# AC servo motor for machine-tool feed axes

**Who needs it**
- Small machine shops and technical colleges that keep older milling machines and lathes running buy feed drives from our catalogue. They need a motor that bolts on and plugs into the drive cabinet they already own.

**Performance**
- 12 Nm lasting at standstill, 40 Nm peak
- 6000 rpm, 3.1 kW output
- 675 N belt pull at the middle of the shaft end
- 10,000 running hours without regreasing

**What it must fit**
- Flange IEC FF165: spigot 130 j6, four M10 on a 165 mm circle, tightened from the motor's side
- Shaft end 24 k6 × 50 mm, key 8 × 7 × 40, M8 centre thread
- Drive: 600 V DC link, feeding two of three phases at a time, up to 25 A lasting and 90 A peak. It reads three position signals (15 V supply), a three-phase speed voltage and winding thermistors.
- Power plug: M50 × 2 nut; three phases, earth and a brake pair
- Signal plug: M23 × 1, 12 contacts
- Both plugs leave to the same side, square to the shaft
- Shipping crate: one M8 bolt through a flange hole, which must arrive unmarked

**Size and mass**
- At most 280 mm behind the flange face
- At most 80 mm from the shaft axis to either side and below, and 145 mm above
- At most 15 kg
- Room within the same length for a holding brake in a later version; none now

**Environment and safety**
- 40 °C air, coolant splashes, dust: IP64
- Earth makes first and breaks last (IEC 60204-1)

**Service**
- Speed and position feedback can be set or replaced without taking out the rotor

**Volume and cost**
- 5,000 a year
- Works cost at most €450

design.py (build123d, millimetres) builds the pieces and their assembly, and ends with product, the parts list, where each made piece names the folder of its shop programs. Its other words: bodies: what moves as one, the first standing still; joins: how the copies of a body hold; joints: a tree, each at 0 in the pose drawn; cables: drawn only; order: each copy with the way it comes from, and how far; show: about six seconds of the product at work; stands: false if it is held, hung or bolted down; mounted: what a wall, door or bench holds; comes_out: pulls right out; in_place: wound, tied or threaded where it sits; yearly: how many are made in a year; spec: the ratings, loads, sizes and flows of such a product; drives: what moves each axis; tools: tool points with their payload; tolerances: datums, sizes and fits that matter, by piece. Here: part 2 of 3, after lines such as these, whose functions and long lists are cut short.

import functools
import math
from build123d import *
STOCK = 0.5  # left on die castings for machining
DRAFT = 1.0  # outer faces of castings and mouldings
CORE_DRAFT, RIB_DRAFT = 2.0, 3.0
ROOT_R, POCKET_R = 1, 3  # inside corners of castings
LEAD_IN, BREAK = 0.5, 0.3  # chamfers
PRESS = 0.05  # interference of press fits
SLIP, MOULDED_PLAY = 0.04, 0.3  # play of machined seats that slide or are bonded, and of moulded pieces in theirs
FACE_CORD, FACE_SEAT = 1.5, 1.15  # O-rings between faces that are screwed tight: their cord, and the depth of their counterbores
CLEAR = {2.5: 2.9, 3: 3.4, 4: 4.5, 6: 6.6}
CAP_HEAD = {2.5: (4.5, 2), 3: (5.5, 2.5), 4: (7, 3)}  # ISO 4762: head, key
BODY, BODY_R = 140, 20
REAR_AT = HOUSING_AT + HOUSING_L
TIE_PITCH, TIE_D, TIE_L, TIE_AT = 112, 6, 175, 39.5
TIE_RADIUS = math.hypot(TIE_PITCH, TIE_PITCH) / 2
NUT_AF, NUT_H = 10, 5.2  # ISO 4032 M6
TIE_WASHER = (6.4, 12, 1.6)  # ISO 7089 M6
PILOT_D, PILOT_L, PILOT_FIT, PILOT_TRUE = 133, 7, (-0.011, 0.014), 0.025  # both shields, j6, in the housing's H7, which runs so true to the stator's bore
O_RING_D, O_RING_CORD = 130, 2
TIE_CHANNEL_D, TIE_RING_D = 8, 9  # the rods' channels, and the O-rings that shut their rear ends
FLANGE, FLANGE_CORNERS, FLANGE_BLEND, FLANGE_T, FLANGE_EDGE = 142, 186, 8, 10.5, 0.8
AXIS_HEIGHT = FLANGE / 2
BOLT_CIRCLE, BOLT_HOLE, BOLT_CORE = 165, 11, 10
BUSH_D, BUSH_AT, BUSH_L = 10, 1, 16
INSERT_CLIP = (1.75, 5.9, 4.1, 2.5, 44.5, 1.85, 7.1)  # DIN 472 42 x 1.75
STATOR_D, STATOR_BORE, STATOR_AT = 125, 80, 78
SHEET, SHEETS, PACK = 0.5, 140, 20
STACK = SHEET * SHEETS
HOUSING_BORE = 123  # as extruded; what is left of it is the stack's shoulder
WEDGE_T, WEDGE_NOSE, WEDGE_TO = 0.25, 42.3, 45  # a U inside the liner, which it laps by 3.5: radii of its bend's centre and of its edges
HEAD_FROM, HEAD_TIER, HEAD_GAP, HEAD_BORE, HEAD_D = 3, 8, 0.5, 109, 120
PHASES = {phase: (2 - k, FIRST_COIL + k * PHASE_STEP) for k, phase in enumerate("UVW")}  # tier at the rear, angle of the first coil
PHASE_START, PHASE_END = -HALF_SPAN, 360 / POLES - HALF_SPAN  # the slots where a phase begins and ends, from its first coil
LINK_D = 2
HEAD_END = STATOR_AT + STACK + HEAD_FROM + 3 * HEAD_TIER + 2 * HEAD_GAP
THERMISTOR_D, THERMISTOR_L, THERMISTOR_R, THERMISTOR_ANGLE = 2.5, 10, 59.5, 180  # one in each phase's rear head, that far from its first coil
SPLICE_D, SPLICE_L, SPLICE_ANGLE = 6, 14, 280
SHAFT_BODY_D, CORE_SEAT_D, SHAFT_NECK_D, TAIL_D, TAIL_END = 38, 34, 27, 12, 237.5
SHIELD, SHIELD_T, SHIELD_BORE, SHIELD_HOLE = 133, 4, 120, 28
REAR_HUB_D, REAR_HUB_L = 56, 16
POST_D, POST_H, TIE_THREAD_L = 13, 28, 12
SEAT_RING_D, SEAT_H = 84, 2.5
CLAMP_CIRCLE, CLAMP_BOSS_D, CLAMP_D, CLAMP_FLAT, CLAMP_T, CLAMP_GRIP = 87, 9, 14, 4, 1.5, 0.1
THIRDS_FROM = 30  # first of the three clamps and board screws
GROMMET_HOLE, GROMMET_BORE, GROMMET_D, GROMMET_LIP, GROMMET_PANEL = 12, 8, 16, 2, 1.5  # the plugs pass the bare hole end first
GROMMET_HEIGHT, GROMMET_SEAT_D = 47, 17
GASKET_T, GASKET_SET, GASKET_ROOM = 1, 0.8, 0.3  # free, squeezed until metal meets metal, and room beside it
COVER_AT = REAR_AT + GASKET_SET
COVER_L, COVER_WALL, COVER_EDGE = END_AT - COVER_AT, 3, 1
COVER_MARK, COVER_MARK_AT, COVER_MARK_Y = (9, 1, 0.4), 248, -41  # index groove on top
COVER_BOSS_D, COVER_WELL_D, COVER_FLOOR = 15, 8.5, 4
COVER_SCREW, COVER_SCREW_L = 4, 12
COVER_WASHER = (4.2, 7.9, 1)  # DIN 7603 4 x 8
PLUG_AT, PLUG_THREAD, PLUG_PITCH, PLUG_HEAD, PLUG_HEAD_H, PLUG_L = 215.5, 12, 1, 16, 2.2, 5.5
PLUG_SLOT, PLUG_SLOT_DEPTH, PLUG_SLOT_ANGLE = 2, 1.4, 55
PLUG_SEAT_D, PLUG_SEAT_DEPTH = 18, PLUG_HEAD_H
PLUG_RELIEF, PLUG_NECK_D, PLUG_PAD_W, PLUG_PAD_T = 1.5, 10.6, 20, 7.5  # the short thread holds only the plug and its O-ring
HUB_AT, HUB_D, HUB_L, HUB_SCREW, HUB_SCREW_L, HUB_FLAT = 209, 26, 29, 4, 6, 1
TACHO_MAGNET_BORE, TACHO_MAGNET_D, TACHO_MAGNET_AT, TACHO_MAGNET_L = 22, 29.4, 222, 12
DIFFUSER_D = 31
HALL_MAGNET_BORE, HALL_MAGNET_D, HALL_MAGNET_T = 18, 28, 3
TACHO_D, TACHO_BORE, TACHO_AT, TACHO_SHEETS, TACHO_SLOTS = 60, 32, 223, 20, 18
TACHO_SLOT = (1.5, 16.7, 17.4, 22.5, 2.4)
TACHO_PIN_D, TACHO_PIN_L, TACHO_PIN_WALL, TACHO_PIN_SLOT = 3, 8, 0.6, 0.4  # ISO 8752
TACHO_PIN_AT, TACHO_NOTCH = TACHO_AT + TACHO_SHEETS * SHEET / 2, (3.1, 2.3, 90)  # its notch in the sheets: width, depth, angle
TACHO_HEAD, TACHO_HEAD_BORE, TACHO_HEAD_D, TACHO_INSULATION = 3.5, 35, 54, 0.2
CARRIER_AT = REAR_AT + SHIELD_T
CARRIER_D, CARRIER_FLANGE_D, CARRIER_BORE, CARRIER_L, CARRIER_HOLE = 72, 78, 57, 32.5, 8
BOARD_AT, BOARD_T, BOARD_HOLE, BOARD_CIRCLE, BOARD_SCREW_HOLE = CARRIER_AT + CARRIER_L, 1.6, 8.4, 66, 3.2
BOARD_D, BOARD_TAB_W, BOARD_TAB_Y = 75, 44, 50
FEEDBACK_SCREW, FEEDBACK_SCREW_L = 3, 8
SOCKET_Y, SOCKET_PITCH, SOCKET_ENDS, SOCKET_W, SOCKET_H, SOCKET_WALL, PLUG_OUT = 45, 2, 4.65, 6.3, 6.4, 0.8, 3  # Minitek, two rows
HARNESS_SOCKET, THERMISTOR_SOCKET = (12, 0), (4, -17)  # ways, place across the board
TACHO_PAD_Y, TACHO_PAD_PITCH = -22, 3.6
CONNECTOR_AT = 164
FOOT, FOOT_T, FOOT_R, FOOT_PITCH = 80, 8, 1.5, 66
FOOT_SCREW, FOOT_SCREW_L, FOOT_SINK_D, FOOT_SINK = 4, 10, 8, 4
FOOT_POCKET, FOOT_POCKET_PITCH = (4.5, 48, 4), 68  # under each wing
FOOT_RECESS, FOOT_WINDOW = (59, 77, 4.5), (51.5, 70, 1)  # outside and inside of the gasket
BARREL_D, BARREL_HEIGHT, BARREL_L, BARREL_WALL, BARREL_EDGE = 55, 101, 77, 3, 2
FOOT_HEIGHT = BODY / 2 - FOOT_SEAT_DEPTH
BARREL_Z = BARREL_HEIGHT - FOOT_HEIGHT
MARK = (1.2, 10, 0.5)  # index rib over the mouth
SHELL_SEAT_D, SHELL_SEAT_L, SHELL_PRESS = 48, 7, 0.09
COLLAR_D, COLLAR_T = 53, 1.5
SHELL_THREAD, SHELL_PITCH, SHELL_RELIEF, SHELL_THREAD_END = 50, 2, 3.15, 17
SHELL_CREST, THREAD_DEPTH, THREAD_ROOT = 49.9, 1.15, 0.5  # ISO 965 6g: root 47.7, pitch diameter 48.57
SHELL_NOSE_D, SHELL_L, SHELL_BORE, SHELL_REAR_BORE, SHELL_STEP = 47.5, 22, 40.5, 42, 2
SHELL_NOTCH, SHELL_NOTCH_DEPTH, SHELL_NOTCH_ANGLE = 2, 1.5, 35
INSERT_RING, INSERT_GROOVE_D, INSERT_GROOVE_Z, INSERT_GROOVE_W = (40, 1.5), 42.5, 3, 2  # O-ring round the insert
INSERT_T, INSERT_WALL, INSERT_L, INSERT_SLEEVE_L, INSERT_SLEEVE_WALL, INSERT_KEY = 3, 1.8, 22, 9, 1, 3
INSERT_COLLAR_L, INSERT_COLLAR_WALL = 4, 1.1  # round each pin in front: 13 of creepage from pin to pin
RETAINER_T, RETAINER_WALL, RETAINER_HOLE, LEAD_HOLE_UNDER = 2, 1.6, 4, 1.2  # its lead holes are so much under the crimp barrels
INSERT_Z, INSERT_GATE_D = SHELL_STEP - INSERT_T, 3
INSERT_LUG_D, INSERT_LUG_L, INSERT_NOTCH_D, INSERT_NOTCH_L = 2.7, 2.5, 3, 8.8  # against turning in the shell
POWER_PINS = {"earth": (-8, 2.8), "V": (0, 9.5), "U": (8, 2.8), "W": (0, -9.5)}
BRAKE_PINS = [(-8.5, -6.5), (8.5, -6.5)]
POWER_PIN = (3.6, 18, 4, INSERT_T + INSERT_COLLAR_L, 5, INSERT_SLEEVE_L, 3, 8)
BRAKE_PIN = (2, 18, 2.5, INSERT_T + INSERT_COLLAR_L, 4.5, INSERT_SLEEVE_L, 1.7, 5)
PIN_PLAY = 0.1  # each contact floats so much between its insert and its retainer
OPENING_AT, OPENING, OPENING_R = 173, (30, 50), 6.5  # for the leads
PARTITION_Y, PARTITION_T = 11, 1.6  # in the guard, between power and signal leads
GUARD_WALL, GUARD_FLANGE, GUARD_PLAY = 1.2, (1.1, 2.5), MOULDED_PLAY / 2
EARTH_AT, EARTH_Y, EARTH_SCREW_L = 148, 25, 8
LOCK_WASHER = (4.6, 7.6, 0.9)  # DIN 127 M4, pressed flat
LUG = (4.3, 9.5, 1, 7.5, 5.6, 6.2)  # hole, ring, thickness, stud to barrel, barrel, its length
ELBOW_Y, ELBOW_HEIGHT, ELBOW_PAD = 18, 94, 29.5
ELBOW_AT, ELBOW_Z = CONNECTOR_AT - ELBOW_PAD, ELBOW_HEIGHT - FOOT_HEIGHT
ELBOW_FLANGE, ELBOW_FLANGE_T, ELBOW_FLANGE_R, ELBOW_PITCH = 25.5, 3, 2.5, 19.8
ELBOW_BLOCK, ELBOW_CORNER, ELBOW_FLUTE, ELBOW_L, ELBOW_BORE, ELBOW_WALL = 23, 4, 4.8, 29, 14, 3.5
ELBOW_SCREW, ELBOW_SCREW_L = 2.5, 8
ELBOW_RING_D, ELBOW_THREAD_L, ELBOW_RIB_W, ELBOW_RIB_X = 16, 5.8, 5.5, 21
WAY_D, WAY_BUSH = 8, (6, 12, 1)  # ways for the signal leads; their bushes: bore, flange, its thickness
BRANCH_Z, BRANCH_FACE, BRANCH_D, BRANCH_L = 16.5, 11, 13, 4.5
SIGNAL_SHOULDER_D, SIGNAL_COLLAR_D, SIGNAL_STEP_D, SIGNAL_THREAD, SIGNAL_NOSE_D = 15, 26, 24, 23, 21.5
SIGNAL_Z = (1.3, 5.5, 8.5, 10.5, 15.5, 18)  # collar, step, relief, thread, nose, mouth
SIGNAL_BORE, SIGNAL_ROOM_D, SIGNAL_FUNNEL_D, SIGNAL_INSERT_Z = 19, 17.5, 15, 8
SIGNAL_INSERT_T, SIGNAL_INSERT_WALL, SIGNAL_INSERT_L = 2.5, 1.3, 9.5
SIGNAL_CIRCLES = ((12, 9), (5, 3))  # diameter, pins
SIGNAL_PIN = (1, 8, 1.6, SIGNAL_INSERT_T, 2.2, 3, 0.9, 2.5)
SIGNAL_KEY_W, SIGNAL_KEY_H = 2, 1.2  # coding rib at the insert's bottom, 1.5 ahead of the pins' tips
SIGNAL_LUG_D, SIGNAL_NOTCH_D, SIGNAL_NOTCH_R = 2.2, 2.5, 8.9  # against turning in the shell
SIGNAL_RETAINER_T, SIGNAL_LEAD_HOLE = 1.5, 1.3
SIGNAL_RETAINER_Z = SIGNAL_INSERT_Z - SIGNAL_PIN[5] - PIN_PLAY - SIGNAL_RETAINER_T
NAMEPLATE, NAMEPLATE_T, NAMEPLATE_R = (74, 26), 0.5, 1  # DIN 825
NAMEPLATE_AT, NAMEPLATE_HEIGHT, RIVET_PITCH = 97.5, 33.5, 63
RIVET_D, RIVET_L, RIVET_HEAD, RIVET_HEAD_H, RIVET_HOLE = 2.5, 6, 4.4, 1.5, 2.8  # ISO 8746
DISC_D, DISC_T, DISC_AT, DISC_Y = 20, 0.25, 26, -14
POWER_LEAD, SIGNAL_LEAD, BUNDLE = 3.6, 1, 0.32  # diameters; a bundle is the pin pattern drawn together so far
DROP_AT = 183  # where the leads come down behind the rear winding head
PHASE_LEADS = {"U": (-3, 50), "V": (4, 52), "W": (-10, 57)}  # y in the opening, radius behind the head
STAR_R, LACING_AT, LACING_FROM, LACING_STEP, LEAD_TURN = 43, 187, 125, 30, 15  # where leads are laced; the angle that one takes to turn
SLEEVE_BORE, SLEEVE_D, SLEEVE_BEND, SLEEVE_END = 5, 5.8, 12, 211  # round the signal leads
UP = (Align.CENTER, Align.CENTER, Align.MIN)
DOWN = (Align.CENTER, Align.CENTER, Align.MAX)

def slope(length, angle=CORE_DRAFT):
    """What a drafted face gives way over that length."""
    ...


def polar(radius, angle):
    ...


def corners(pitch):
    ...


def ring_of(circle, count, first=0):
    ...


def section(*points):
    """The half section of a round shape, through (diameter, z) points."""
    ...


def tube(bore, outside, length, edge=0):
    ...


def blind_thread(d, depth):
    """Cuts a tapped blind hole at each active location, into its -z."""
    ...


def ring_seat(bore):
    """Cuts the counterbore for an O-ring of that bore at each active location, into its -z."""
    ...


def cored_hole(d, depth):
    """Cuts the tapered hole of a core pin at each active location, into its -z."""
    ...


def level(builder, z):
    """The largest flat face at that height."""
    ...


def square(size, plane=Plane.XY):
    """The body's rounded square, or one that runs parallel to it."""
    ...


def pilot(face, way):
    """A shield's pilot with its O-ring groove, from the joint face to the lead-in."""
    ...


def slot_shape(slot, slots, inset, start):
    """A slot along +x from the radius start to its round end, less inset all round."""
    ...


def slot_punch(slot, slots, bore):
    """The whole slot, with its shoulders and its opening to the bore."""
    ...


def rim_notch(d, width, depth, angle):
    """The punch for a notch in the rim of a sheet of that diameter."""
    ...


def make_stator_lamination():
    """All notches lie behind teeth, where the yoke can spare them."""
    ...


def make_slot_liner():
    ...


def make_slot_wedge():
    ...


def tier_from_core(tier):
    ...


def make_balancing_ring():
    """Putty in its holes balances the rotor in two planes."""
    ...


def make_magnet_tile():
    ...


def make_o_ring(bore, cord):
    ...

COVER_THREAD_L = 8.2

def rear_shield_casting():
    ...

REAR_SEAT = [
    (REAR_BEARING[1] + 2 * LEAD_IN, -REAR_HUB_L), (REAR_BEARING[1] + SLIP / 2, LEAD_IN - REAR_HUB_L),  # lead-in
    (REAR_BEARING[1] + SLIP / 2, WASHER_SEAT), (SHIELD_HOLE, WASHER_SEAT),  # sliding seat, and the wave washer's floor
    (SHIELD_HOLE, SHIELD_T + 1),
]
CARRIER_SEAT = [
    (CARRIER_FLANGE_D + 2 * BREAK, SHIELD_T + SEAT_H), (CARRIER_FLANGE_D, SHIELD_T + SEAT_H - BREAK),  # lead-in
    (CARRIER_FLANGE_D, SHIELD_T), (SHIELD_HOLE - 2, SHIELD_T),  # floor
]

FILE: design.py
def make_rear_shield():
    out, seat = FLANGE_CORNERS, SHIELD_T + SEAT_H
    with BuildPart() as shield:
        add(rear_shield_casting())
        revolve(section((out, 0), *pilot(0, -1), (out, -PILOT_L)), mode=Mode.SUBTRACT)
        revolve(section((0, -REAR_HUB_L), *REAR_SEAT, (0, SHIELD_T + 1)), mode=Mode.SUBTRACT)
        revolve(section((0, SHIELD_T), (0, seat + 1), (SHIELD_BORE, seat + 1), (SHIELD_BORE, seat), *CARRIER_SEAT[:-1]), mode=Mode.SUBTRACT)
        split(bisect_by=Plane.XY.offset(POST_H), keep=Keep.BOTTOM)
        with Locations(Plane.YX), Locations(*corners(TIE_PITCH)):
            blind_thread(TIE_D, TIE_THREAD_L)
            ring_seat(TIE_RING_D)
        with Locations((0, 0, POST_H)), Locations(*corners(TIE_PITCH)):
            blind_thread(COVER_SCREW, COVER_THREAD_L)
        with PolarLocations(CLAMP_CIRCLE / 2, 3, THIRDS_FROM):
            Hole(FEEDBACK_SCREW / 2)
        with Locations((ELBOW_Y, GROMMET_HEIGHT, seat)):
            CounterBoreHole(GROMMET_HOLE / 2, GROMMET_SEAT_D / 2, seat + STOCK - GROMMET_PANEL)
    return shield.part


def make_grommet():
    """Slit, so that it goes round the finished harness."""
    flange = [(GROMMET_BORE, -GROMMET_LIP, 0.4), (GROMMET_D, -GROMMET_LIP, 0.8), (GROMMET_D, 0), (GROMMET_HOLE, 0)]
    with BuildPart() as grommet:
        revolve(section(*flange, *[(d, GROMMET_PANEL - z, *radius) for d, z, *radius in flange[::-1]]))
        Box(GROMMET_D, BREAK, GROMMET_D, align=(Align.MAX, Align.CENTER, Align.CENTER), mode=Mode.SUBTRACT)
    return grommet.part


COVER_BOSS_Z, PLUG_Z = POST_H - GASKET_SET, PLUG_AT - COVER_AT
PLUG_SEAT = BODY / 2 - PLUG_SEAT_DEPTH
COVER_DRAFT, COVER_MARK_Z = 0.75, COVER_MARK_AT - COVER_AT
COVER_MARK_FLOOR = BODY / 2 - slope(COVER_MARK_Z + STOCK, COVER_DRAFT) - COVER_MARK[2]


@functools.cache
def rear_cover_casting():
    inside, depth = BODY - 2 * COVER_WALL, COVER_L - COVER_WALL + STOCK
    with BuildPart() as room:
        with BuildSketch(Plane.XY.offset(-STOCK)):
            add(square(inside))
            with Locations((-inside / 2, 0)):  # pad for the side plug
                Rectangle(2 * (PLUG_PAD_T - COVER_WALL - STOCK), PLUG_PAD_W, mode=Mode.SUBTRACT)
        extrude(amount=depth, taper=1.5)
        fillet(room.edges().group_by(Axis.Z)[-1], 1.5)
        with BuildSketch(Plane.XY.offset(COVER_L)):
            with PolarLocations(TIE_RADIUS + COVER_BOSS_D / 2, 4, 45):
                SlotCenterToCenter(COVER_BOSS_D, COVER_BOSS_D + 2 * slope(COVER_L - COVER_BOSS_Z))
        extrude(amount=COVER_BOSS_Z - STOCK - COVER_L, taper=CORE_DRAFT, mode=Mode.SUBTRACT)
    with BuildPart() as casting:
        extrude(square(BODY, Plane.XY.offset(-STOCK)), COVER_L + STOCK, taper=COVER_DRAFT)
        fillet(casting.edges().group_by(Axis.Z)[-1], COVER_EDGE)
        add(room.part, mode=Mode.SUBTRACT)
        well = COVER_L - COVER_BOSS_Z - COVER_FLOOR
        with Locations((0, 0, COVER_L)), Locations(*corners(TIE_PITCH)):
            cored_hole(COVER_WELL_D + 2 * slope(well), well)
    return casting.part


def make_rear_cover():
    with BuildPart() as cover:
        add(rear_cover_casting())
        split(bisect_by=Plane.XY)
        with Locations((0, 0, COVER_BOSS_Z)), Locations(*corners(TIE_PITCH)):
            Cylinder(POST_D / 2, 2 * STOCK, align=DOWN, mode=Mode.SUBTRACT)
            Hole(CLEAR[COVER_SCREW] / 2, 2 * COVER_FLOOR)
        with Locations(Plane((-PLUG_SEAT, 0, PLUG_Z), z_dir=(-1, 0, 0))):
            Cylinder(PLUG_SEAT_D / 2, PLUG_PAD_T, align=UP, mode=Mode.SUBTRACT)
            Hole(PLUG_THREAD / 2, PLUG_PAD_T)
            ring_seat(PLUG_THREAD)
        with BuildSketch(Plane((COVER_MARK_Y, COVER_MARK_FLOOR, COVER_MARK_Z), x_dir=(1, 0, 0), z_dir=(0, 1, 0))):
            SlotOverall(*COVER_MARK[:2])
        extrude(amount=COVER_WALL, mode=Mode.SUBTRACT)
    return cover.part


def make_cover_gasket():
    with BuildPart() as gasket:
        with BuildSketch():
            add(square(BODY - 0.2))
            add(square(SHIELD + 2 * GASKET_ROOM), mode=Mode.SUBTRACT)
        extrude(amount=GASKET_T)
    return gasket.part


SIDE_PLUG = [
    (PLUG_THREAD - 4 * BREAK, -PLUG_L), (PLUG_THREAD, 2 * BREAK - PLUG_L), (PLUG_THREAD, -PLUG_RELIEF),  # thread
    (PLUG_NECK_D, -PLUG_RELIEF), (PLUG_NECK_D, 0),  # relief
    (PLUG_HEAD, 0), (PLUG_HEAD, PLUG_HEAD_H - LEAD_IN), (PLUG_HEAD - 2 * LEAD_IN, PLUG_HEAD_H),  # head
]


def make_side_plug():
    """Closes the way to the hub's set screw and to the timing hole of the tacho carrier."""
    with BuildPart() as plug:
        revolve(section((0, -PLUG_L), *SIDE_PLUG, (0, PLUG_HEAD_H)))
        with Locations((0, 0, PLUG_HEAD_H)):
            Box(PLUG_HEAD, PLUG_SLOT, PLUG_SLOT_DEPTH, align=DOWN, mode=Mode.SUBTRACT)
    return plug.part


# ================================================================ tachogenerator and rotor position sensor
HALL_SEAT_Z, TACHO_SEAT_Z = HUB_L - HALL_MAGNET_T, TACHO_MAGNET_AT - HUB_AT
TACHO_SEAT_D, HALL_SEAT_D = TACHO_MAGNET_BORE - SLIP, HALL_MAGNET_BORE - SLIP
HUB = [
    (HUB_D - 2 * LEAD_IN, 0), (HUB_D, LEAD_IN), (HUB_D, TACHO_SEAT_Z),  # collar
    (TACHO_SEAT_D, TACHO_SEAT_Z), (TACHO_SEAT_D, HALL_SEAT_Z - LEAD_IN), (TACHO_SEAT_D - 2 * LEAD_IN, HALL_SEAT_Z),  # tacho magnet
    (HALL_SEAT_D, HALL_SEAT_Z), (HALL_SEAT_D, HUB_L - LEAD_IN), (HALL_SEAT_D - 2 * LEAD_IN, HUB_L),  # Hall magnet
]
HUB_FLATS = [(HUB_FLAT - d / 2, z) for d, z in ((HALL_SEAT_D, HALL_SEAT_Z), (TACHO_SEAT_D, TACHO_SEAT_Z))]  # x, and where each begins


def make_feedback_hub():
    with BuildPart() as hub:
        revolve(section((TAIL_D, LEAD_IN), (TAIL_D + 2 * LEAD_IN, 0), *HUB, (TAIL_D, HUB_L)))
        with Locations(Plane((0, 0, PLUG_AT - HUB_AT), z_dir=(-1, 0, 0))):
            Cylinder(HUB_SCREW / 2, HUB_D, align=UP, mode=Mode.SUBTRACT)
        with Locations(*[(x, 0, z) for x, z in HUB_FLATS]):  # on the set screw's side
            Box(HUB_D, HUB_D, HUB_L, align=(Align.MAX, Align.CENTER, Align.MIN), mode=Mode.SUBTRACT)
    return hub.part


def make_ring_magnet(bore, outside, length):
    """A north pole is centred on the flat in its bore."""
    with BuildPart() as ring:
        Cylinder(outside / 2, length, align=UP)
        with BuildSketch():
            Circle(bore / 2)
            split(bisect_by=Plane.YZ.offset(HUB_FLAT - bore / 2))
        extrude(amount=length, mode=Mode.SUBTRACT)
        chamfer(ring.edges().group_by(Axis.Z)[0] + ring.edges().group_by(Axis.Z)[-1], BREAK)
    return ring.part


def make_diffuser_ring():
    """Soft steel: it holds the tacho's magnet ring and flattens its field."""
    return tube(TACHO_MAGNET_D + SLIP, DIFFUSER_D, TACHO_MAGNET_L)


def make_tacho_lamination():
    with BuildPart() as sheet:
        with BuildSketch():
            Circle(TACHO_D / 2 - SLIP)
            Circle(TACHO_BORE / 2, mode=Mode.SUBTRACT)
            with PolarLocations(0, TACHO_SLOTS):
                add(slot_punch(TACHO_SLOT, TACHO_SLOTS, TACHO_BORE), mode=Mode.SUBTRACT)
            add(rim_notch(TACHO_D, *TACHO_NOTCH), mode=Mode.SUBTRACT)
        extrude(amount=SHEET)
    return sheet.part


def make_tacho_pin():
    with BuildPart() as pin:
        Cylinder(TACHO_PIN_D / 2, TACHO_PIN_L, align=DOWN)
        chamfer(pin.edges().filter_by(GeomType.CIRCLE), TACHO_PIN_WALL / 2)
        Hole(TACHO_PIN_D / 2 - TACHO_PIN_WALL)
        Box(TACHO_PIN_D, TACHO_PIN_SLOT, TACHO_PIN_L, align=(Align.MAX, Align.CENTER, Align.MAX), mode=Mode.SUBTRACT)
    return pin.part


def make_tacho_winding():
    stack = TACHO_SHEETS * SHEET
    with BuildPart() as winding:
        with Locations((0, 0, -TACHO_HEAD - SHEET), (0, 0, stack + SHEET)):
            add(tube(TACHO_HEAD_BORE, TACHO_HEAD_D, TACHO_HEAD, 1))
        with BuildSketch(Plane.XY.offset(-SHEET)):
            with PolarLocations(0, TACHO_SLOTS):
                add(slot_shape(TACHO_SLOT, TACHO_SLOTS, SLIP, TACHO_HEAD_BORE / 2 + 1 + TACHO_INSULATION))
        extrude(amount=stack + 2 * SHEET)
    return winding.part


CARRIER_FLANGE_T = SEAT_H + CLAMP_GRIP  # proud of its seat, so that the clamps squeeze it
CARRIER_OUTSIDE = [
    (CARRIER_FLANGE_D - SLIP - 2 * BREAK, 0), (CARRIER_FLANGE_D - SLIP, BREAK), (CARRIER_FLANGE_D - SLIP, CARRIER_FLANGE_T),  # flange
    (CARRIER_D, CARRIER_FLANGE_T), (CARRIER_D, CARRIER_L - BREAK), (CARRIER_D - 2 * BREAK, CARRIER_L),  # body
]
CARRIER_INSIDE = [
    (TACHO_D + 2 * BREAK, CARRIER_L), (TACHO_D, CARRIER_L - LEAD_IN), (TACHO_D, TACHO_AT - CARRIER_AT),  # seat of the laminations
    (CARRIER_BORE, TACHO_AT - CARRIER_AT), (CARRIER_BORE, 0),
]
BOARD_THREAD_L = 8


def make_tacho_carrier():
    with BuildPart() as carrier:
        revolve(section(*CARRIER_OUTSIDE, *CARRIER_INSIDE))
        with Locations(Plane((0, 0, PLUG_AT - CARRIER_AT), z_dir=(-1, 0, 0))):
            Cylinder(CARRIER_HOLE / 2, CARRIER_D, align=UP, mode=Mode.SUBTRACT)
        with Locations(Plane((0, 0, TACHO_PIN_AT - CARRIER_AT), z_dir=(0, 1, 0))):
            Cylinder(TACHO_PIN_D / 2, CARRIER_D, align=UP, mode=Mode.SUBTRACT)
        with Locations((0, 0, CARRIER_L)), PolarLocations(BOARD_CIRCLE / 2, 3, THIRDS_FROM):
            blind_thread(FEEDBACK_SCREW, BOARD_THREAD_L)
    return carrier.part


def make_carrier_clamp():
    """A quarter turn frees the carrier past its flat."""
    with BuildPart() as clamp:
        with BuildSketch() as flat:
            Circle(CLAMP_D / 2)
            split(bisect_by=Plane.YZ.offset(CLAMP_FLAT), keep=Keep.BOTTOM)
            fillet(flat.vertices().group_by(Axis.X)[-1], 1)
            Circle(CLEAR[FEEDBACK_SCREW] / 2, mode=Mode.SUBTRACT)
        extrude(amount=CLAMP_T)
    return clamp.part


def board_outline():
    with BuildSketch() as board:
        Circle(BOARD_D / 2)
        Rectangle(BOARD_TAB_W, BOARD_TAB_Y, align=(Align.CENTER, Align.MIN))
        fillet(board.vertices().filter_by_position(Axis.Y, 1, BOARD_D), 2)
        Circle(BOARD_HOLE / 2, mode=Mode.SUBTRACT)
    return board.sketch


def make_hall_board():
    """Its parts face the magnets."""
    with BuildPart() as board:
        extrude(board_outline(), BOARD_T)
        with PolarLocations(BOARD_CIRCLE / 2, 3, THIRDS_FROM):
            Hole(BOARD_SCREW_HOLE / 2)
    return board.part


def socket_size(ways):
    return (ways / 2 - 1) * SOCKET_PITCH + SOCKET_ENDS, SOCKET_W, SOCKET_H


def socket_pin(socket, pin):
    """Its place on the board; the pins alternate between the two rows."""
    column, row = divmod(pin, 2)
    return socket[1] + (column - (socket[0] / 2 - 1) / 2) * SOCKET_PITCH, SOCKET_Y + (row - 0.5) * SOCKET_PITCH


def make_board_socket(ways):
    length, width, height = socket_size(ways)
    with BuildPart() as socket:
        Box(length, width, height, align=UP)
        with Locations((0, 0, height)):
            Box(length - 2 * SOCKET_WALL, width - 2 * SOCKET_WALL, height - 3 * SOCKET_WALL, align=DOWN, mode=Mode.SUBTRACT)
            with Locations((0, width / 2)):  # keyway
                Box(length / 2, width, height / 2, align=DOWN, mode=Mode.SUBTRACT)
    return socket.part


def make_harness_plug(ways):
    length, width, height = socket_size(ways)
    with BuildPart() as plug:
        with Locations((0, 0, height)):
            Box(length, width, PLUG_OUT, align=UP)
            Box(length - 2 * SOCKET_WALL, width - 2 * SOCKET_WALL, height - 3 * SOCKET_WALL, align=DOWN)
            with Locations((0, width / 4)):  # key
                Box(length / 2 - SOCKET_WALL, width / 2, height / 2 - SOCKET_WALL, align=DOWN)
    return plug.part


# ================================================================ power connector, built upright with its mouth at -y
ROOM_END = BARREL_L - FOOT / 2 - BARREL_WALL


def arch(d, plane):
    """A barrel of that diameter on drafted walls that stand on the foot's underside."""
    x, z = polar(d / 2, 1.5)
    spread = x + slope(BARREL_Z + z + STOCK, 1.5)
    with BuildSketch(plane) as shape:
        with BuildLine():
            ThreePointArc((x, BARREL_Z + z), (0, BARREL_Z + d / 2), (-x, BARREL_Z + z))
            Polyline((-x, BARREL_Z + z), (-spread, -STOCK), (spread, -STOCK), (x, BARREL_Z + z))
        make_face()
    return shape.sketch


def leaning(y, angle):
    """A plane across the barrel that leans by its draft."""
    return Plane((0, y, BARREL_Z), x_dir=(1, 0, 0), z_dir=(0, *polar(1, angle)))


@functools.cache
def connector_room():
    with BuildPart() as room:
        extrude(arch(BARREL_D - 2 * BARREL_WALL, Plane.XZ), FOOT / 2, both=True)
        split(bisect_by=leaning(ROOM_END, 1.5), keep=Keep.BOTTOM)
        fillet([e for e in room.faces().sort_by(Axis.Y)[-1].edges() if e.center().Z > 0], ROOT_R)
        split(bisect_by=leaning(SHELL_SEAT_L - FOOT / 2, -1.5))
        # two ribs keep the elbow's screw holes blind
        top = BARREL_Z + BARREL_D / 2
        height = top - ELBOW_Z + (ELBOW_PITCH + ELBOW_RIB_W) / 2
        with BuildSketch(Plane.XY.offset(top)):
            with Locations((-BARREL_D / 2, ELBOW_Y)), GridLocations(0, ELBOW_PITCH, 1, 2):
                SlotCenterToCenter(BARREL_D - 2 * ELBOW_RIB_X - ELBOW_RIB_W, ELBOW_RIB_W + 2 * slope(height, 1.5))
        extrude(amount=-height, taper=1.5, mode=Mode.SUBTRACT)
    return room.part


@functools.cache
def connector_casting():
    mouth = Plane.XZ.offset(FOOT / 2 + STOCK)
    with BuildPart() as casting:
        extrude(arch(BARREL_D, mouth), -FOOT)
        split(bisect_by=leaning(BARREL_L - FOOT / 2, DRAFT), keep=Keep.BOTTOM)
        fillet([e for e in casting.faces().sort_by(Axis.Y)[-1].edges() if e.center().Z > 0], BARREL_EDGE)
        with BuildSketch(Plane.XY.offset(-STOCK)) as foot:
            with Locations((0, -STOCK)):
                Rectangle(FOOT, FOOT + 2 * STOCK)
            fillet(foot.vertices().group_by(Axis.Y)[-1], FOOT_R)
        extrude(amount=FOOT_T + STOCK, taper=CORE_DRAFT)
        split(bisect_by=mouth, keep=Keep.BOTTOM)
        fillet([e for e in level(casting, FOOT_T).edges() if abs(e.center().X) < BARREL_D / 2 + 1 and -FOOT / 2 < e.center().Y < FOOT / 2 - 1], ROOT_R)
        # pad for the signal elbow, and the index rib
        with BuildSketch(Plane.XY.offset(FOOT_T - 1)):
            with Locations((-ELBOW_PAD - 2 * STOCK, ELBOW_Y)):
                RectangleRounded(2 * BARREL_WALL + 1, ELBOW_FLANGE + 1.5, 2, align=(Align.MIN, Align.CENTER))
        extrude(amount=ELBOW_Z + ELBOW_FLANGE / 2 - FOOT_T + 1, taper=DRAFT)
        with BuildSketch(Plane.XY.offset(BARREL_Z + BARREL_D / 2 - MARK[2])):
            with Locations((0, MARK[1] / 2 + 2 - FOOT / 2)):
                Rectangle(MARK[0] + MARK[2], MARK[1])
        extrude(amount=2 * MARK[2], taper=15)
        add(connector_room(), mode=Mode.SUBTRACT)
        with Locations(mouth), Locations((0, BARREL_Z)):
            cored_hole(SHELL_SEAT_D - 1.6 * STOCK, SHELL_SEAT_L + 2)
        with BuildSketch(Plane.XY.offset(-STOCK)):
            with GridLocations(FOOT_POCKET_PITCH, 0, 2, 1):
                RectangleRounded(*FOOT_POCKET[:2], 2)
        extrude(amount=FOOT_POCKET[2] + STOCK, taper=5, mode=Mode.SUBTRACT)
        fillet(casting.edges(Select.LAST).group_by(Axis.Z)[-1], ROOT_R)
        with Locations((0, 0, FOOT_T)), Locations(*corners(FOOT_PITCH)):
            cored_hole(FOOT_SINK_D, FOOT_SINK)
    return casting.part


def make_connector_housing():
    pad = Plane((-ELBOW_PAD, ELBOW_Y, ELBOW_Z), x_dir=(0, -1, 0), z_dir=(-1, 0, 0))
    mouth = Plane.XZ.offset(FOOT / 2)
    with BuildPart() as housing:
        add(connector_casting())
        split(bisect_by=Plane.XY)
        split(bisect_by=mouth, keep=Keep.BOTTOM)
        with Locations(mouth), Locations((0, BARREL_Z)):
            CounterSinkHole(SHELL_SEAT_D / 2, SHELL_SEAT_D / 2 + LEAD_IN, SHELL_SEAT_L + 2, 90)
        with Locations(*corners(FOOT_PITCH)):
            Hole(CLEAR[FOOT_SCREW] / 2)
        with BuildSketch():
            RectangleRounded(*FOOT_RECESS)
        extrude(amount=GASKET_SET, mode=Mode.SUBTRACT)
        with Locations(pad):
            with Locations((0, FOOT_T + 1 - ELBOW_Z)):
                Box(2 * ELBOW_FLANGE, BARREL_D, 2, align=(Align.CENTER, Align.MIN, Align.MIN), mode=Mode.SUBTRACT)
            Hole(WAY_D / 2, ELBOW_SCREW_L)
            with Locations(*corners(ELBOW_PITCH)):
                blind_thread(ELBOW_SCREW, ELBOW_THREAD_L)
    return housing.part


def make_connector_gasket():
    with BuildPart() as gasket:
        with BuildSketch():
            RectangleRounded(FOOT_RECESS[0] - 2 * GASKET_ROOM, FOOT_RECESS[1] - 2 * GASKET_ROOM, FOOT_RECESS[2] - GASKET_ROOM)
            RectangleRounded(*FOOT_WINDOW, mode=Mode.SUBTRACT)
        extrude(amount=GASKET_T)
    return gasket.part


def make_lead_guard():
    """Lines the housing's opening; its lower edge follows the bore."""
    (length, width), radius, depth = OPENING, OPENING_R - GUARD_PLAY, BODY_R
    length, width = length - 2 * GUARD_PLAY, width - 2 * GUARD_PLAY
    with BuildPart() as guard:
        with BuildSketch():
            RectangleRounded(length, width, radius)
        extrude(amount=-depth, taper=DRAFT / 2)
        with BuildSketch():
            RectangleRounded(length + 2 * GUARD_FLANGE[0], width + 2 * GUARD_FLANGE[1], radius + GUARD_FLANGE[0])
        extrude(amount=GUARD_WALL)
        with BuildSketch(Plane.XY.offset(GUARD_WALL)) as windows:
            RectangleRounded(length - 2 * GUARD_WALL, width - 2 * GUARD_WALL, radius - GUARD_WALL)
            with Locations((0, PARTITION_Y)):
                Rectangle(length, PARTITION_T, mode=Mode.SUBTRACT)
            fillet(windows.vertices().filter_by_position(Axis.Y, PARTITION_Y - PARTITION_T, PARTITION_Y + PARTITION_T), ROOT_R)
        extrude(amount=-depth - GUARD_WALL, taper=DRAFT / 2, mode=Mode.SUBTRACT)
        fillet(level(guard, GUARD_WALL).inner_wires().edges(), GUARD_WALL / 2)
        with Locations((0, 0, -FOOT_HEIGHT)):
            Cylinder(HOUSING_BORE / 2, 2 * length, rotation=(0, 90, 0), mode=Mode.SUBTRACT)
    return guard.part


THREAD_FROM, THREAD_RUN_OUT = COLLAR_T + SHELL_RELIEF, (SHELL_THREAD - SHELL_NOSE_D) / 2
RETAINER_Z = INSERT_Z - RETAINER_T
SHELL_GROOVE_Z = RETAINER_Z - INSERT_CLIP[5]
SHELL_OUTSIDE = [
    (SHELL_SEAT_D + SHELL_PRESS - 2 * BREAK, -SHELL_SEAT_L), (SHELL_SEAT_D + SHELL_PRESS, 1 - SHELL_SEAT_L), (SHELL_SEAT_D + SHELL_PRESS, 0),  # press seat
    (COLLAR_D, 0), (COLLAR_D, COLLAR_T),  # collar
    (SHELL_NOSE_D, COLLAR_T), (SHELL_NOSE_D, THREAD_FROM),  # relief
    (SHELL_CREST, THREAD_FROM), (SHELL_CREST, SHELL_THREAD_END - THREAD_RUN_OUT),  # thread
    (SHELL_NOSE_D, SHELL_THREAD_END), (SHELL_NOSE_D, SHELL_L - LEAD_IN), (SHELL_NOSE_D - 2 * LEAD_IN, SHELL_L),  # nose
]
SHELL_INSIDE = [
    (SHELL_REAR_BORE + 2 * LEAD_IN, -SHELL_SEAT_L), (SHELL_REAR_BORE, LEAD_IN - SHELL_SEAT_L), (SHELL_REAR_BORE, SHELL_STEP),  # seat of the insert
    (SHELL_BORE, SHELL_STEP), (SHELL_BORE, SHELL_L),
]
THREAD_START = THREAD_FROM - SHELL_PITCH


def make_power_shell():
    """The M50 x 2 thread takes the coupling nut of the power plug."""
    root, top = SHELL_THREAD - 2 * THREAD_DEPTH, SHELL_THREAD + 0.2
    half = THREAD_ROOT / 2 + slope((top - root) / 2, 30)
    groove = section((root, THREAD_START - THREAD_ROOT / 2), (top, THREAD_START - half), (top, THREAD_START + half), (root, THREAD_START + THREAD_ROOT / 2))
    with BuildPart() as turn:
        sweep(groove, Edge.make_helix(SHELL_PITCH, SHELL_PITCH, root / 2, center=(0, 0, THREAD_START)), is_frenet=True)
    with BuildPart() as shell:
        revolve(section(*SHELL_OUTSIDE, *SHELL_INSIDE[::-1]))
        for k in range(math.ceil((SHELL_THREAD_END - THREAD_START) / SHELL_PITCH)):
            with Locations((0, 0, k * SHELL_PITCH)):
                add(turn.part, mode=Mode.SUBTRACT)
        with Locations((0, 0, SHELL_GROOVE_Z)):
            Cylinder(INSERT_CLIP[4] / 2, INSERT_CLIP[5], align=UP, mode=Mode.SUBTRACT)
        with Locations((0, 0, INSERT_GROOVE_Z)):
            Cylinder(INSERT_GROOVE_D / 2, INSERT_GROOVE_W, align=UP, mode=Mode.SUBTRACT)
        with Locations((0, SHELL_REAR_BORE / 2, -SHELL_SEAT_L)):  # for the insert's lug
            Cylinder(INSERT_NOTCH_D / 2, INSERT_NOTCH_L, align=UP, mode=Mode.SUBTRACT)
        with Locations((0, 0, SHELL_L)):  # two notches in the rim
            Box(COLLAR_D, SHELL_NOTCH, SHELL_NOTCH_DEPTH, rotation=(0, 0, SHELL_NOTCH_ANGLE), align=DOWN, mode=Mode.SUBTRACT)
    return shell.part


def insert_cup(flange, floor, cup, wall, length):
    """A floor with a rim that lines the shell."""
    rim, taper = 2 * slope(floor, DRAFT), 2 * slope(length - floor, 0.75)
    step = [(cup, floor)] if cup < flange - rim else []
    cup = min(cup, flange - rim)
    return section((0, 0), (flange, 0), (flange - rim, floor), *step, (cup - taper, length),
                   (cup - 2 * wall + taper, length), (cup - 2 * wall, floor, LEAD_IN), (0, floor))

PIN_PLACES = ((POWER_PIN, list(POWER_PINS.values())), (BRAKE_PIN, BRAKE_PINS))


def sleeve_radius(pin):
    """Of the insert's sleeve round that pin's crimp barrel: inside at its root, and outside at its mouth."""
    return pin[4] / 2 + PIN_PLAY, pin[4] / 2 + PIN_PLAY + INSERT_SLEEVE_WALL


def make_power_insert():
    cup, spread = SHELL_BORE - MOULDED_PLAY, slope(INSERT_SLEEVE_L, DRAFT)
    with BuildPart() as insert:
        revolve(insert_cup(SHELL_REAR_BORE - MOULDED_PLAY, INSERT_T, cup, INSERT_WALL, INSERT_L))
        with BuildSketch(Plane.XY.offset(INSERT_T)):  # key for the plug, ahead of the earth pin
            with Locations((0, cup / 2 - INSERT_WALL - LEAD_IN / 2)):
                Rectangle(INSERT_KEY, INSERT_KEY - LEAD_IN)
        extrude(amount=INSERT_L - INSERT_T - LEAD_IN, taper=0.6)
        with Locations((0, (SHELL_REAR_BORE - MOULDED_PLAY) / 2)):
            Cylinder(INSERT_LUG_D / 2, INSERT_LUG_L, align=UP)
        Cone(INSERT_GATE_D / 2, INSERT_GATE_D / 2 + slope(INSERT_SLEEVE_L), INSERT_SLEEVE_L, align=DOWN)  # the sprue ends on this peg
        for pin, places in PIN_PLACES:
            (inside, outside), collar = sleeve_radius(pin), pin[2] / 2 + INSERT_COLLAR_WALL
            with Locations(*places):  # sleeves behind and collars in front lengthen the creepage paths
                Cone(outside, outside + spread, INSERT_SLEEVE_L, align=DOWN)
                Cone(inside + spread, inside, INSERT_SLEEVE_L, align=DOWN, mode=Mode.SUBTRACT)
                Cone(collar + slope(pin[3], DRAFT), collar, pin[3], align=UP)
                Cylinder(pin[2] / 2, pin[3], align=UP, mode=Mode.SUBTRACT)
    return insert.part


RETAINER_DEPTH = INSERT_SLEEVE_L + PIN_PLAY


def make_power_retainer():
    """The insulator's rear half: its caps go over the insert's sleeves, and take the plug's push on the contacts."""
    spread = slope(RETAINER_DEPTH, DRAFT)
    with BuildPart() as retainer:
        Cylinder((SHELL_REAR_BORE - MOULDED_PLAY) / 2, RETAINER_T, align=DOWN)
        with BuildSketch(Plane.XY.offset(-RETAINER_T)) as caps:
            for pin, places in PIN_PLACES:
                with Locations(*places):
                    Circle(sleeve_radius(pin)[1] + MOULDED_PLAY + RETAINER_WALL)
            rows = [y for _, places in PIN_PLACES for _, y in places]
            fillet(caps.vertices().filter_by(lambda v: min(abs(v.Y - y) for y in rows) > 0.01), ROOT_R)  # where the caps run together
        extrude(amount=-(RETAINER_DEPTH + RETAINER_WALL - RETAINER_T), taper=DRAFT)
        Hole(RETAINER_HOLE / 2)
        for pin, places in PIN_PLACES:
            bore = sleeve_radius(pin)[1] + MOULDED_PLAY / 2
            with Locations(*places):
                Cone(bore, bore + spread, RETAINER_DEPTH, align=DOWN, mode=Mode.SUBTRACT)
                Hole((pin[4] - LEAD_HOLE_UNDER) / 2)
    return retainer.part


def pin_outline(pin):
    """From the crimp barrel's mouth to the tip."""
    d, tip, seat, seat_l, barrel, barrel_l = pin[:6]
    return [(barrel, -barrel_l), (barrel, 0), (seat - PIN_PLAY, 0), (seat - PIN_PLAY, seat_l - 0.4), (d, seat_l), (d, tip, 0.4 * d)]


def make_pin(pin):
    with BuildPart() as contact:
        revolve(section((0, -pin[5]), *pin_outline(pin), (0, pin[1])))
        with Locations((0, 0, -pin[5])):
            Cylinder(pin[6] / 2, pin[7], align=UP, mode=Mode.SUBTRACT)
    return contact.part


def make_earth_lug():
    hole, ring, t, reach, barrel, length = LUG
    with BuildPart() as lug:
        with BuildSketch():
            Circle(ring / 2)
            Rectangle(reach + 0.6, 0.85 * barrel, align=(Align.MIN, Align.CENTER))
            Circle(hole / 2, mode=Mode.SUBTRACT)
        extrude(amount=t)
        with BuildSketch(Plane.YZ.offset(reach)):
            with Locations((0, barrel / 2)):
                Circle(barrel / 2)
                Circle(barrel / 2 - t, mode=Mode.SUBTRACT)
        extrude(amount=length)
    return lug.part


# ================================================================ signal connector
@functools.cache
def elbow_casting():
    """Built along its flange's axis; the socket leaves at +x."""
    with BuildPart() as casting:
        with BuildSketch(Plane.XY.offset(-STOCK)):
            RectangleRounded(ELBOW_FLANGE, ELBOW_FLANGE, ELBOW_FLANGE_R)
        extrude(amount=ELBOW_FLANGE_T + STOCK, taper=CORE_DRAFT)
        with BuildSketch(Plane.XY.offset(ELBOW_FLANGE_T)) as block:
            Rectangle(ELBOW_BLOCK, ELBOW_BLOCK)
            chamfer(block.vertices(), ELBOW_CORNER)
        extrude(amount=ELBOW_L - ELBOW_FLANGE_T, taper=0.6)
        chamfer(casting.edges().group_by(Axis.Z)[-1], 0.8)
        flute = ELBOW_L - ELBOW_FLANGE_T
        with Locations((0, 0, ELBOW_FLANGE_T)), Locations(*corners(ELBOW_PITCH)):  # room for the screw heads
            Cone(ELBOW_FLUTE / 2, ELBOW_FLUTE / 2 + slope(flute, 0.6), flute, align=UP, mode=Mode.SUBTRACT)
        with Locations(Plane.YX.offset(STOCK)):
            cored_hole(ELBOW_BORE + slope(ELBOW_L), ELBOW_L - ELBOW_WALL + STOCK)
        fillet(level(casting, ELBOW_L - ELBOW_WALL).edges(), ROOT_R)
    return casting.part


def make_signal_elbow():
    with BuildPart() as elbow:
        add(elbow_casting())
        split(bisect_by=Plane.XY)
        with Locations(*corners(ELBOW_PITCH)):
            Cylinder(CLEAR[ELBOW_SCREW] / 2, ELBOW_FLANGE_T, align=UP, mode=Mode.SUBTRACT)
        with Locations(Plane.YX):
            ring_seat(ELBOW_RING_D)
        with Locations(Plane((BRANCH_FACE, 0, BRANCH_Z), z_dir=(1, 0, 0))):
            Cylinder(SIGNAL_SHOULDER_D / 2 + LEAD_IN, 1, align=UP, mode=Mode.SUBTRACT)
            CounterSinkHole(BRANCH_D / 2, BRANCH_D / 2 + BREAK, BRANCH_FACE, 90)
    return elbow.part


def signal_outside():
    collar, step, relief, thread, nose, mouth = SIGNAL_Z
    return [
        (BRANCH_D + PRESS - 0.4, -BRANCH_L), (BRANCH_D + PRESS, LEAD_IN - BRANCH_L), (BRANCH_D + PRESS, 0),  # press seat
        (SIGNAL_SHOULDER_D, 0), (SIGNAL_SHOULDER_D, collar),  # shoulder
        (SIGNAL_COLLAR_D - 2 * LEAD_IN, collar), (SIGNAL_COLLAR_D, collar + LEAD_IN), (SIGNAL_COLLAR_D, step - LEAD_IN), (SIGNAL_COLLAR_D - 2 * LEAD_IN, step),
        (SIGNAL_STEP_D, step), (SIGNAL_STEP_D, relief), (SIGNAL_NOSE_D, relief), (SIGNAL_NOSE_D, thread),  # step and relief
        (SIGNAL_THREAD, thread), (SIGNAL_THREAD, nose - (SIGNAL_THREAD - SIGNAL_NOSE_D) / 2),  # thread
        (SIGNAL_NOSE_D, nose), (SIGNAL_NOSE_D, mouth - BREAK), (SIGNAL_NOSE_D - 2 * BREAK, mouth),  # nose
    ]


SIGNAL_INSIDE = [
    (SIGNAL_BORE + 2 * BREAK, SIGNAL_Z[-1]), (SIGNAL_BORE, SIGNAL_Z[-1] - BREAK), (SIGNAL_BORE, SIGNAL_INSERT_Z),  # seat of the insert
    (SIGNAL_ROOM_D, SIGNAL_INSERT_Z), (SIGNAL_ROOM_D, SIGNAL_RETAINER_Z),  # seat of the retainer
    (SIGNAL_FUNNEL_D, SIGNAL_RETAINER_Z), (WAY_D, 0), (WAY_D, -BRANCH_L),  # funnel for the leads
]
SIGNAL_PLACES = [p for circle, count in SIGNAL_CIRCLES for p in ring_of(circle, count, 90)]


def make_signal_shell():
    with BuildPart() as shell:
        revolve(section(*signal_outside(), *SIGNAL_INSIDE))
        with Locations((0, -SIGNAL_NOTCH_R, SIGNAL_INSERT_Z)):  # for the insert's lug
            Cylinder(SIGNAL_NOTCH_D / 2, SIGNAL_Z[-1], align=UP, mode=Mode.SUBTRACT)
    return shell.part


def make_way_bush(length):
    (bore, flange, t), shank = WAY_BUSH, WAY_D - MOULDED_PLAY / 2
    with BuildPart() as bush:
        revolve(section((bore, t, LEAD_IN), (flange, t), (flange, 0), (shank, 0), (shank, t - length), (bore, t - length, LEAD_IN)))
    return bush.part


def make_signal_insert():
    cup = SIGNAL_BORE - MOULDED_PLAY
    with BuildPart() as insert:
        revolve(insert_cup(cup, SIGNAL_INSERT_T, cup, SIGNAL_INSERT_WALL, SIGNAL_INSERT_L))
        with BuildSketch(Plane.XY.offset(SIGNAL_INSERT_T)):  # the plug passes this key in one position only, before it meets a pin
            with Locations((0, SIGNAL_INSERT_WALL + SIGNAL_KEY_H - cup / 2)):
                Rectangle(SIGNAL_KEY_W, SIGNAL_KEY_H + SIGNAL_INSERT_WALL / 2, align=(Align.CENTER, Align.MAX))
        extrude(amount=SIGNAL_INSERT_L - SIGNAL_INSERT_T, taper=0.6)
        with Locations((0, -SIGNAL_NOTCH_R)):
            Cylinder(SIGNAL_LUG_D / 2, SIGNAL_INSERT_T, align=UP)
        with Locations(*SIGNAL_PLACES):
            Hole(SIGNAL_PIN[2] / 2)
    return insert.part


def make_signal_retainer():
    """Lies on a shoulder of the shell, and takes the plug's push on the contacts."""
    with BuildPart() as retainer:
        Cylinder((SIGNAL_ROOM_D - MOULDED_PLAY) / 2, SIGNAL_RETAINER_T, align=UP)
        with Locations(*SIGNAL_PLACES):
            Hole(SIGNAL_LEAD_HOLE / 2)
    return retainer.part


SLEEVE_PATH = [(ELBOW_AT - WAY_BUSH[2], ELBOW_HEIGHT), (DROP_AT, ELBOW_HEIGHT), (DROP_AT, GROMMET_HEIGHT), (SLEEVE_END, GROMMET_HEIGHT)]  # station, height


def make_signal_sleeve():
    """The signal leads' second insulation, all the way past the power leads and the winding."""
    with BuildPart() as sleeve:
        with BuildLine(Plane.XZ) as path:
            FilletPolyline(*SLEEVE_PATH, radius=SLEEVE_BEND)
        with BuildSketch(Plane(path.line @ 0, z_dir=path.line % 0)):
            Circle(SLEEVE_D / 2)
            Circle(SLEEVE_BORE / 2, mode=Mode.SUBTRACT)
        sweep()
    return sleeve.part


# ================================================================ plate, disc and fasteners
def make_nameplate():
    with BuildPart() as plate:
        with BuildSketch():
            RectangleRounded(*NAMEPLATE, NAMEPLATE_R)
            with GridLocations(RIVET_PITCH, 0, 2, 1):
                Circle(RIVET_HOLE / 2, mode=Mode.SUBTRACT)
        extrude(amount=NAMEPLATE_T)
    return plate.part


def make_warning_disc():
    with BuildPart() as disc:
        Cylinder(DISC_D / 2, DISC_T, align=UP)
    return disc.part


def make_grooved_pin():
    with BuildPart() as pin:
        with BuildSketch(Plane.XZ):
            with BuildLine():
                TangentArc((0, RIVET_HEAD_H), (RIVET_HEAD / 2, 0), tangent=(1, 0))
                Polyline((RIVET_HEAD / 2, 0), (RIVET_D / 2, 0), (RIVET_D / 2, 0.75 - RIVET_L), (0.38 * RIVET_D, -RIVET_L), (0, -RIVET_L), (0, RIVET_HEAD_H))
            make_face()
        revolve(axis=Axis.Z)
    return pin.part


def make_cap_screw(d, length):
    head, key = CAP_HEAD[d]
    with BuildPart() as screw:
        revolve(section((0, -length), (0.76 * d, -length), (d, 0.12 * d - length), (d, 0), (head, 0), (head, 0.9 * d), (head - 0.2 * d, d), (0, d)))
        with BuildSketch(Plane.XY.offset(d)):
            RegularPolygon(key / 2, 6, major_radius=False)
        extrude(amount=-0.55 * d, mode=Mode.SUBTRACT)
    return screw.part


def make_set_screw():
    d = HUB_SCREW
    with BuildPart() as screw:
        revolve(section((0, -HUB_SCREW_L), (0.76 * d, -HUB_SCREW_L), (d, 0.12 * d - HUB_SCREW_L), (d, 0), (0, 0)))
        with BuildSketch():
            RegularPolygon(d / 4, 6, major_radius=False)
        extrude(amount=-d / 2, mode=Mode.SUBTRACT)
    return screw.part


def make_tie_rod():
    with BuildPart() as rod:
        Cylinder(TIE_D / 2, TIE_L, align=DOWN)
        chamfer(rod.edges().filter_by(GeomType.CIRCLE), 0.6)
    return rod.part


def make_lock_washer():
    bore, outside, t = LOCK_WASHER
    with BuildPart() as washer:
        add(tube(bore, outside, t))
        with Locations(Location((outside / 2, 0, t / 2), (30, 0, 0))):
            Box(outside / 2, BREAK, 4 * t, mode=Mode.SUBTRACT)
    return washer.part


def make_nut():
    with BuildPart() as nut:
        with BuildSketch():
            RegularPolygon(NUT_AF / 2, 6, major_radius=False)
        extrude(amount=NUT_H)
        revolve(section((TIE_D, 0), (NUT_AF, 0), (NUT_AF + 2, 0.6), (NUT_AF + 2, NUT_H - 0.6), (NUT_AF, NUT_H), (TIE_D, NUT_H)), mode=Mode.INTERSECT)
    return nut.part


# ================================================================ places in the motor: x to the rear, z up
def station(at, turn=0, x=0, y=0):
    """On the motor's axis, that far behind the flange face; x and y are taken after the turn."""
    return Location(Plane((at, 0, AXIS_HEIGHT), x_dir=(0, 1, 0), z_dir=(1, 0, 0))) * Rot(0, 0, turn) * Pos(x, y)


def sideways(at, out, height=0):
    """Looking out of the nameplate's side."""
    return Location(Plane((at, -out, AXIS_HEIGHT + height), x_dir=(1, 0, 0), z_dir=(0, -1, 0)))


FLIP = Rot(0, 180, 0)
BUSH_PLACE = station(BUSH_AT, 135, BOLT_CIRCLE / 2)
FOOT_PLACE = Pos(CONNECTOR_AT, 0, AXIS_HEIGHT + FOOT_HEIGHT)
SHELL_PLACE = sideways(CONNECTOR_AT, FOOT / 2, BARREL_HEIGHT)
ELBOW_PLACE = station(ELBOW_AT, 0, ELBOW_Y, ELBOW_HEIGHT) * FLIP
SIGNAL_PLACE = sideways(ELBOW_AT - BRANCH_Z, BRANCH_FACE - ELBOW_Y, ELBOW_HEIGHT)
LUG_PLACE = Location((EARTH_AT, EARTH_Y, AXIS_HEIGHT + FOOT_HEIGHT), (0, 0, -90))
BOARD_PLACE = station(BOARD_AT + BOARD_T) * FLIP
HEAD_R, COIL_R = (HEAD_BORE + HEAD_D) / 4, (WEDGE_TO + HEAD_BORE / 2) / 2
SPLICE_PLACE = station(HEAD_END + SPLICE_D / 2, SPLICE_ANGLE, COIL_R) * Rot(-90, 0, 0)
SQUEEZE = (GASKET_T - GASKET_SET) / 2


def tier_at(phase):
    return STATOR_AT + STACK + tier_from_core(PHASES[phase][0])


def thermistor_place(phase):
    return station(tier_at(phase) + HEAD_TIER / 2, PHASES[phase][1] + THERMISTOR_ANGLE, THERMISTOR_R) * Rot(-90, 0, 0)


def socket_place(socket):
    return BOARD_PLACE * Pos(socket[1], SOCKET_Y, BOARD_T)


# ================================================================ leads
def way(place, point=(0, 0, 0), heading=(0, 0, 1)):
    """A point of a lead and its heading there, both given in that place."""
    start = (place * Pos(*point)).position
    return ["stator", list(start), list(((place * Pos(*point) * Pos(*heading)).position - start).normalized())]


def lead(d, colour, *ways):
    return {"d": d, "finish": f"{colour} plastic", "through": list(ways)}


MOTOR = Pos(0, 0, AXIS_HEIGHT)
REARWARD, FORWARD, DOWNWARD, INWARD = (1, 0, 0), (-1, 0, 0), (0, 0, -1), (0, 1, 0)
GAP_R = (HEAD_D + STATOR_D) / 4  # midway between head and housing


def round_way(at, angle, radius, sense=1):
    """Heading round the motor's axis."""
    return way(station(at, angle, radius), heading=(0, sense, 0))


def power_pin_end(name):
    """Out of the crimp barrel and through the retainer."""
    return [way(SHELL_PLACE, (*POWER_PINS[name], INSERT_Z - depth), DOWNWARD) for depth in (POWER_PIN[5], RETAINER_DEPTH + RETAINER_WALL + 1)]


def phase_lead(phase):
    """From its pin down through the guard, and round behind the head to the slot where the phase begins: U 105, V 145, W 185 degrees."""
    (y, radius), start = PHASE_LEADS[phase], PHASES[phase][1] + PHASE_START
    drop = [way(MOTOR, (DROP_AT, y, z), DOWNWARD) for z in (FOOT_HEIGHT + 4, STATOR_D / 2)]
    bends = [round_way(LACING_AT, angle, radius) for angle in range(LACING_FROM, round(start) - LEAD_TURN, LACING_STEP)]
    ends = [way(station(at, start, COIL_R), heading=DOWNWARD) for at in sorted({HEAD_END, tier_at(phase) + HEAD_TIER}, reverse=True)]
    return lead(POWER_LEAD, "black", *power_pin_end(phase), *drop, *bends, *ends)


def star_lead(phase):
    """From the slot where the phase ends to the star point: U 165, V 205, W 245 degrees."""
    tier, first_coil = PHASES[phase]
    end, at = first_coil + PHASE_END, HEAD_END + SPLICE_D / 2 + tier * (LINK_D + HEAD_GAP)
    starts = [way(station(x, end, COIL_R)) for x in sorted({tier_at(phase) + HEAD_TIER, HEAD_END})]
    bends = [round_way(at, angle, STAR_R) for angle in range(round(end) + LEAD_TURN, SPLICE_ANGLE - LACING_STEP + 1, LACING_STEP)]
    return lead(LINK_D, "white", *starts, *bends, way(SPLICE_PLACE, (*polar(LINK_D * 0.6, 30 + 120 * tier), -SPLICE_L / 2)))


def plug_end(socket, pin):
    return way(BOARD_PLACE, (*socket_pin(socket, pin), BOARD_T + SOCKET_H + PLUG_OUT), DOWNWARD)


def signal_lead(pin, colour):
    """From a signal pin round the elbow, and through the sleeve to its way in the harness plug."""
    a, b = (BUNDLE * v for v in SIGNAL_PLACES[pin])
    y, top, low = ELBOW_Y - a, ELBOW_HEIGHT + b, GROMMET_HEIGHT + b
    shell = [way(SIGNAL_PLACE, (*SIGNAL_PLACES[pin], z), DOWNWARD) for z in (SIGNAL_INSERT_Z - SIGNAL_PIN[5], SIGNAL_RETAINER_Z)]
    bush = [way(SIGNAL_PLACE, (a, b, z), DOWNWARD) for z in (-1, -BRANCH_L - WAY_BUSH[2])]
    across = [way(MOTOR, (at, y, top), REARWARD) for at in (ELBOW_AT - BRANCH_Z / 2, DROP_AT - SLEEVE_BEND)]
    down = [way(MOTOR, (DROP_AT + b, y, z), DOWNWARD) for z in (ELBOW_HEIGHT - SLEEVE_BEND, GROMMET_HEIGHT + SLEEVE_BEND)]
    back = [way(MOTOR, (at, y, low), REARWARD) for at in (DROP_AT + SLEEVE_BEND, SLEEVE_END + 1)]
    return lead(SIGNAL_LEAD, colour, *shell, *bush, *across, *down, *back, plug_end(HARNESS_SOCKET, pin))


def thermistor_end(phase, side, sense):
    """At that end of the phase's thermistor, heading round the axis in that sense."""
    return way(thermistor_place(phase), (0, 0, side * THERMISTOR_L / 2), (0, 0, sense))


def thermistor_gap(phase, side, sense):
    """Next to it, in the gap between head and housing."""
    return round_way(tier_at(phase) + HEAD_TIER / 2, PHASES[phase][1] + THERMISTOR_ANGLE + side * 0.6 * LEAD_TURN, GAP_R, sense)


def thermistor_link(first, second):
    ways = thermistor_end(first, 1, 1), thermistor_gap(first, 1, 1), thermistor_gap(second, -1, 1), thermistor_end(second, -1, 1)
    return lead(SIGNAL_LEAD, "yellow", *ways)


def thermistor_lead(phase, side, pin):
    """From an end of the triplet to the back of the head, round it, and beside the sleeve through the grommet to the triplet's own plug."""
    out, ring = PHASES[phase][1] + THERMISTOR_ANGLE + side * LEAD_TURN, HEAD_END + (4 + side) * SIGNAL_LEAD
    bends = [round_way(ring, angle, HEAD_R) for angle in range(round(out) + LEAD_TURN, 360 + LACING_STEP + LEAD_TURN, LACING_STEP)]
    y, z = polar((SLEEVE_D + GROMMET_BORE) / 4, -10 * side)
    grommet = [way(MOTOR, (at, ELBOW_Y + y, GROMMET_HEIGHT + z), REARWARD) for at in (REAR_AT - PILOT_L, SLEEVE_END)]
    start = thermistor_end(phase, side, side), thermistor_gap(phase, side, side), way(station(HEAD_END, out, GAP_R))
    return lead(SIGNAL_LEAD, "blue", *start, *bends, *grommet, plug_end(THERMISTOR_SOCKET, pin))


def tacho_lead(pad):
    x = (pad - 1.5) * TACHO_PAD_PITCH
    head = BOARD_T + BOARD_AT - TACHO_AT - (TACHO_SHEETS + 1) * SHEET - TACHO_HEAD
    return lead(SIGNAL_LEAD, "white", way(BOARD_PLACE, (x, TACHO_PAD_Y, BOARD_T)), way(BOARD_PLACE, (x, TACHO_PAD_Y, head)))


if __name__ == "__main__":
    lamination, liner, wedge, tile = make_stator_lamination(), make_slot_liner(), make_slot_wedge(), make_magnet_tile()
    tacho_lamination, clamp, balancing_ring, o_ring = make_tacho_lamination(), make_carrier_clamp(), make_balancing_ring(), make_o_ring(O_RING_D, O_RING_CORD)
    tie_rod, nut, grooved_pin = make_tie_rod(), make_nut(), make_grooved_pin()
    tie_washer, tie_ring, cover_washer = tube(*TIE_WASHER), make_o_ring(TIE_RING_D, FACE_CORD), tube(*COVER_WASHER)
    power_pin, brake_pin, signal_pin = make_pin(POWER_PIN), make_pin(BRAKE_PIN), make_pin(SIGNAL_PIN)
    cover_screw, foot_screw = make_cap_screw(COVER_SCREW, COVER_SCREW_L), make_cap_screw(FOOT_SCREW, FOOT_SCREW_L)
    feedback_screw, elbow_screw = make_cap_screw(FEEDBACK_SCREW, FEEDBACK_SCREW_L), make_cap_screw(ELBOW_SCREW, ELBOW_SCREW_L)
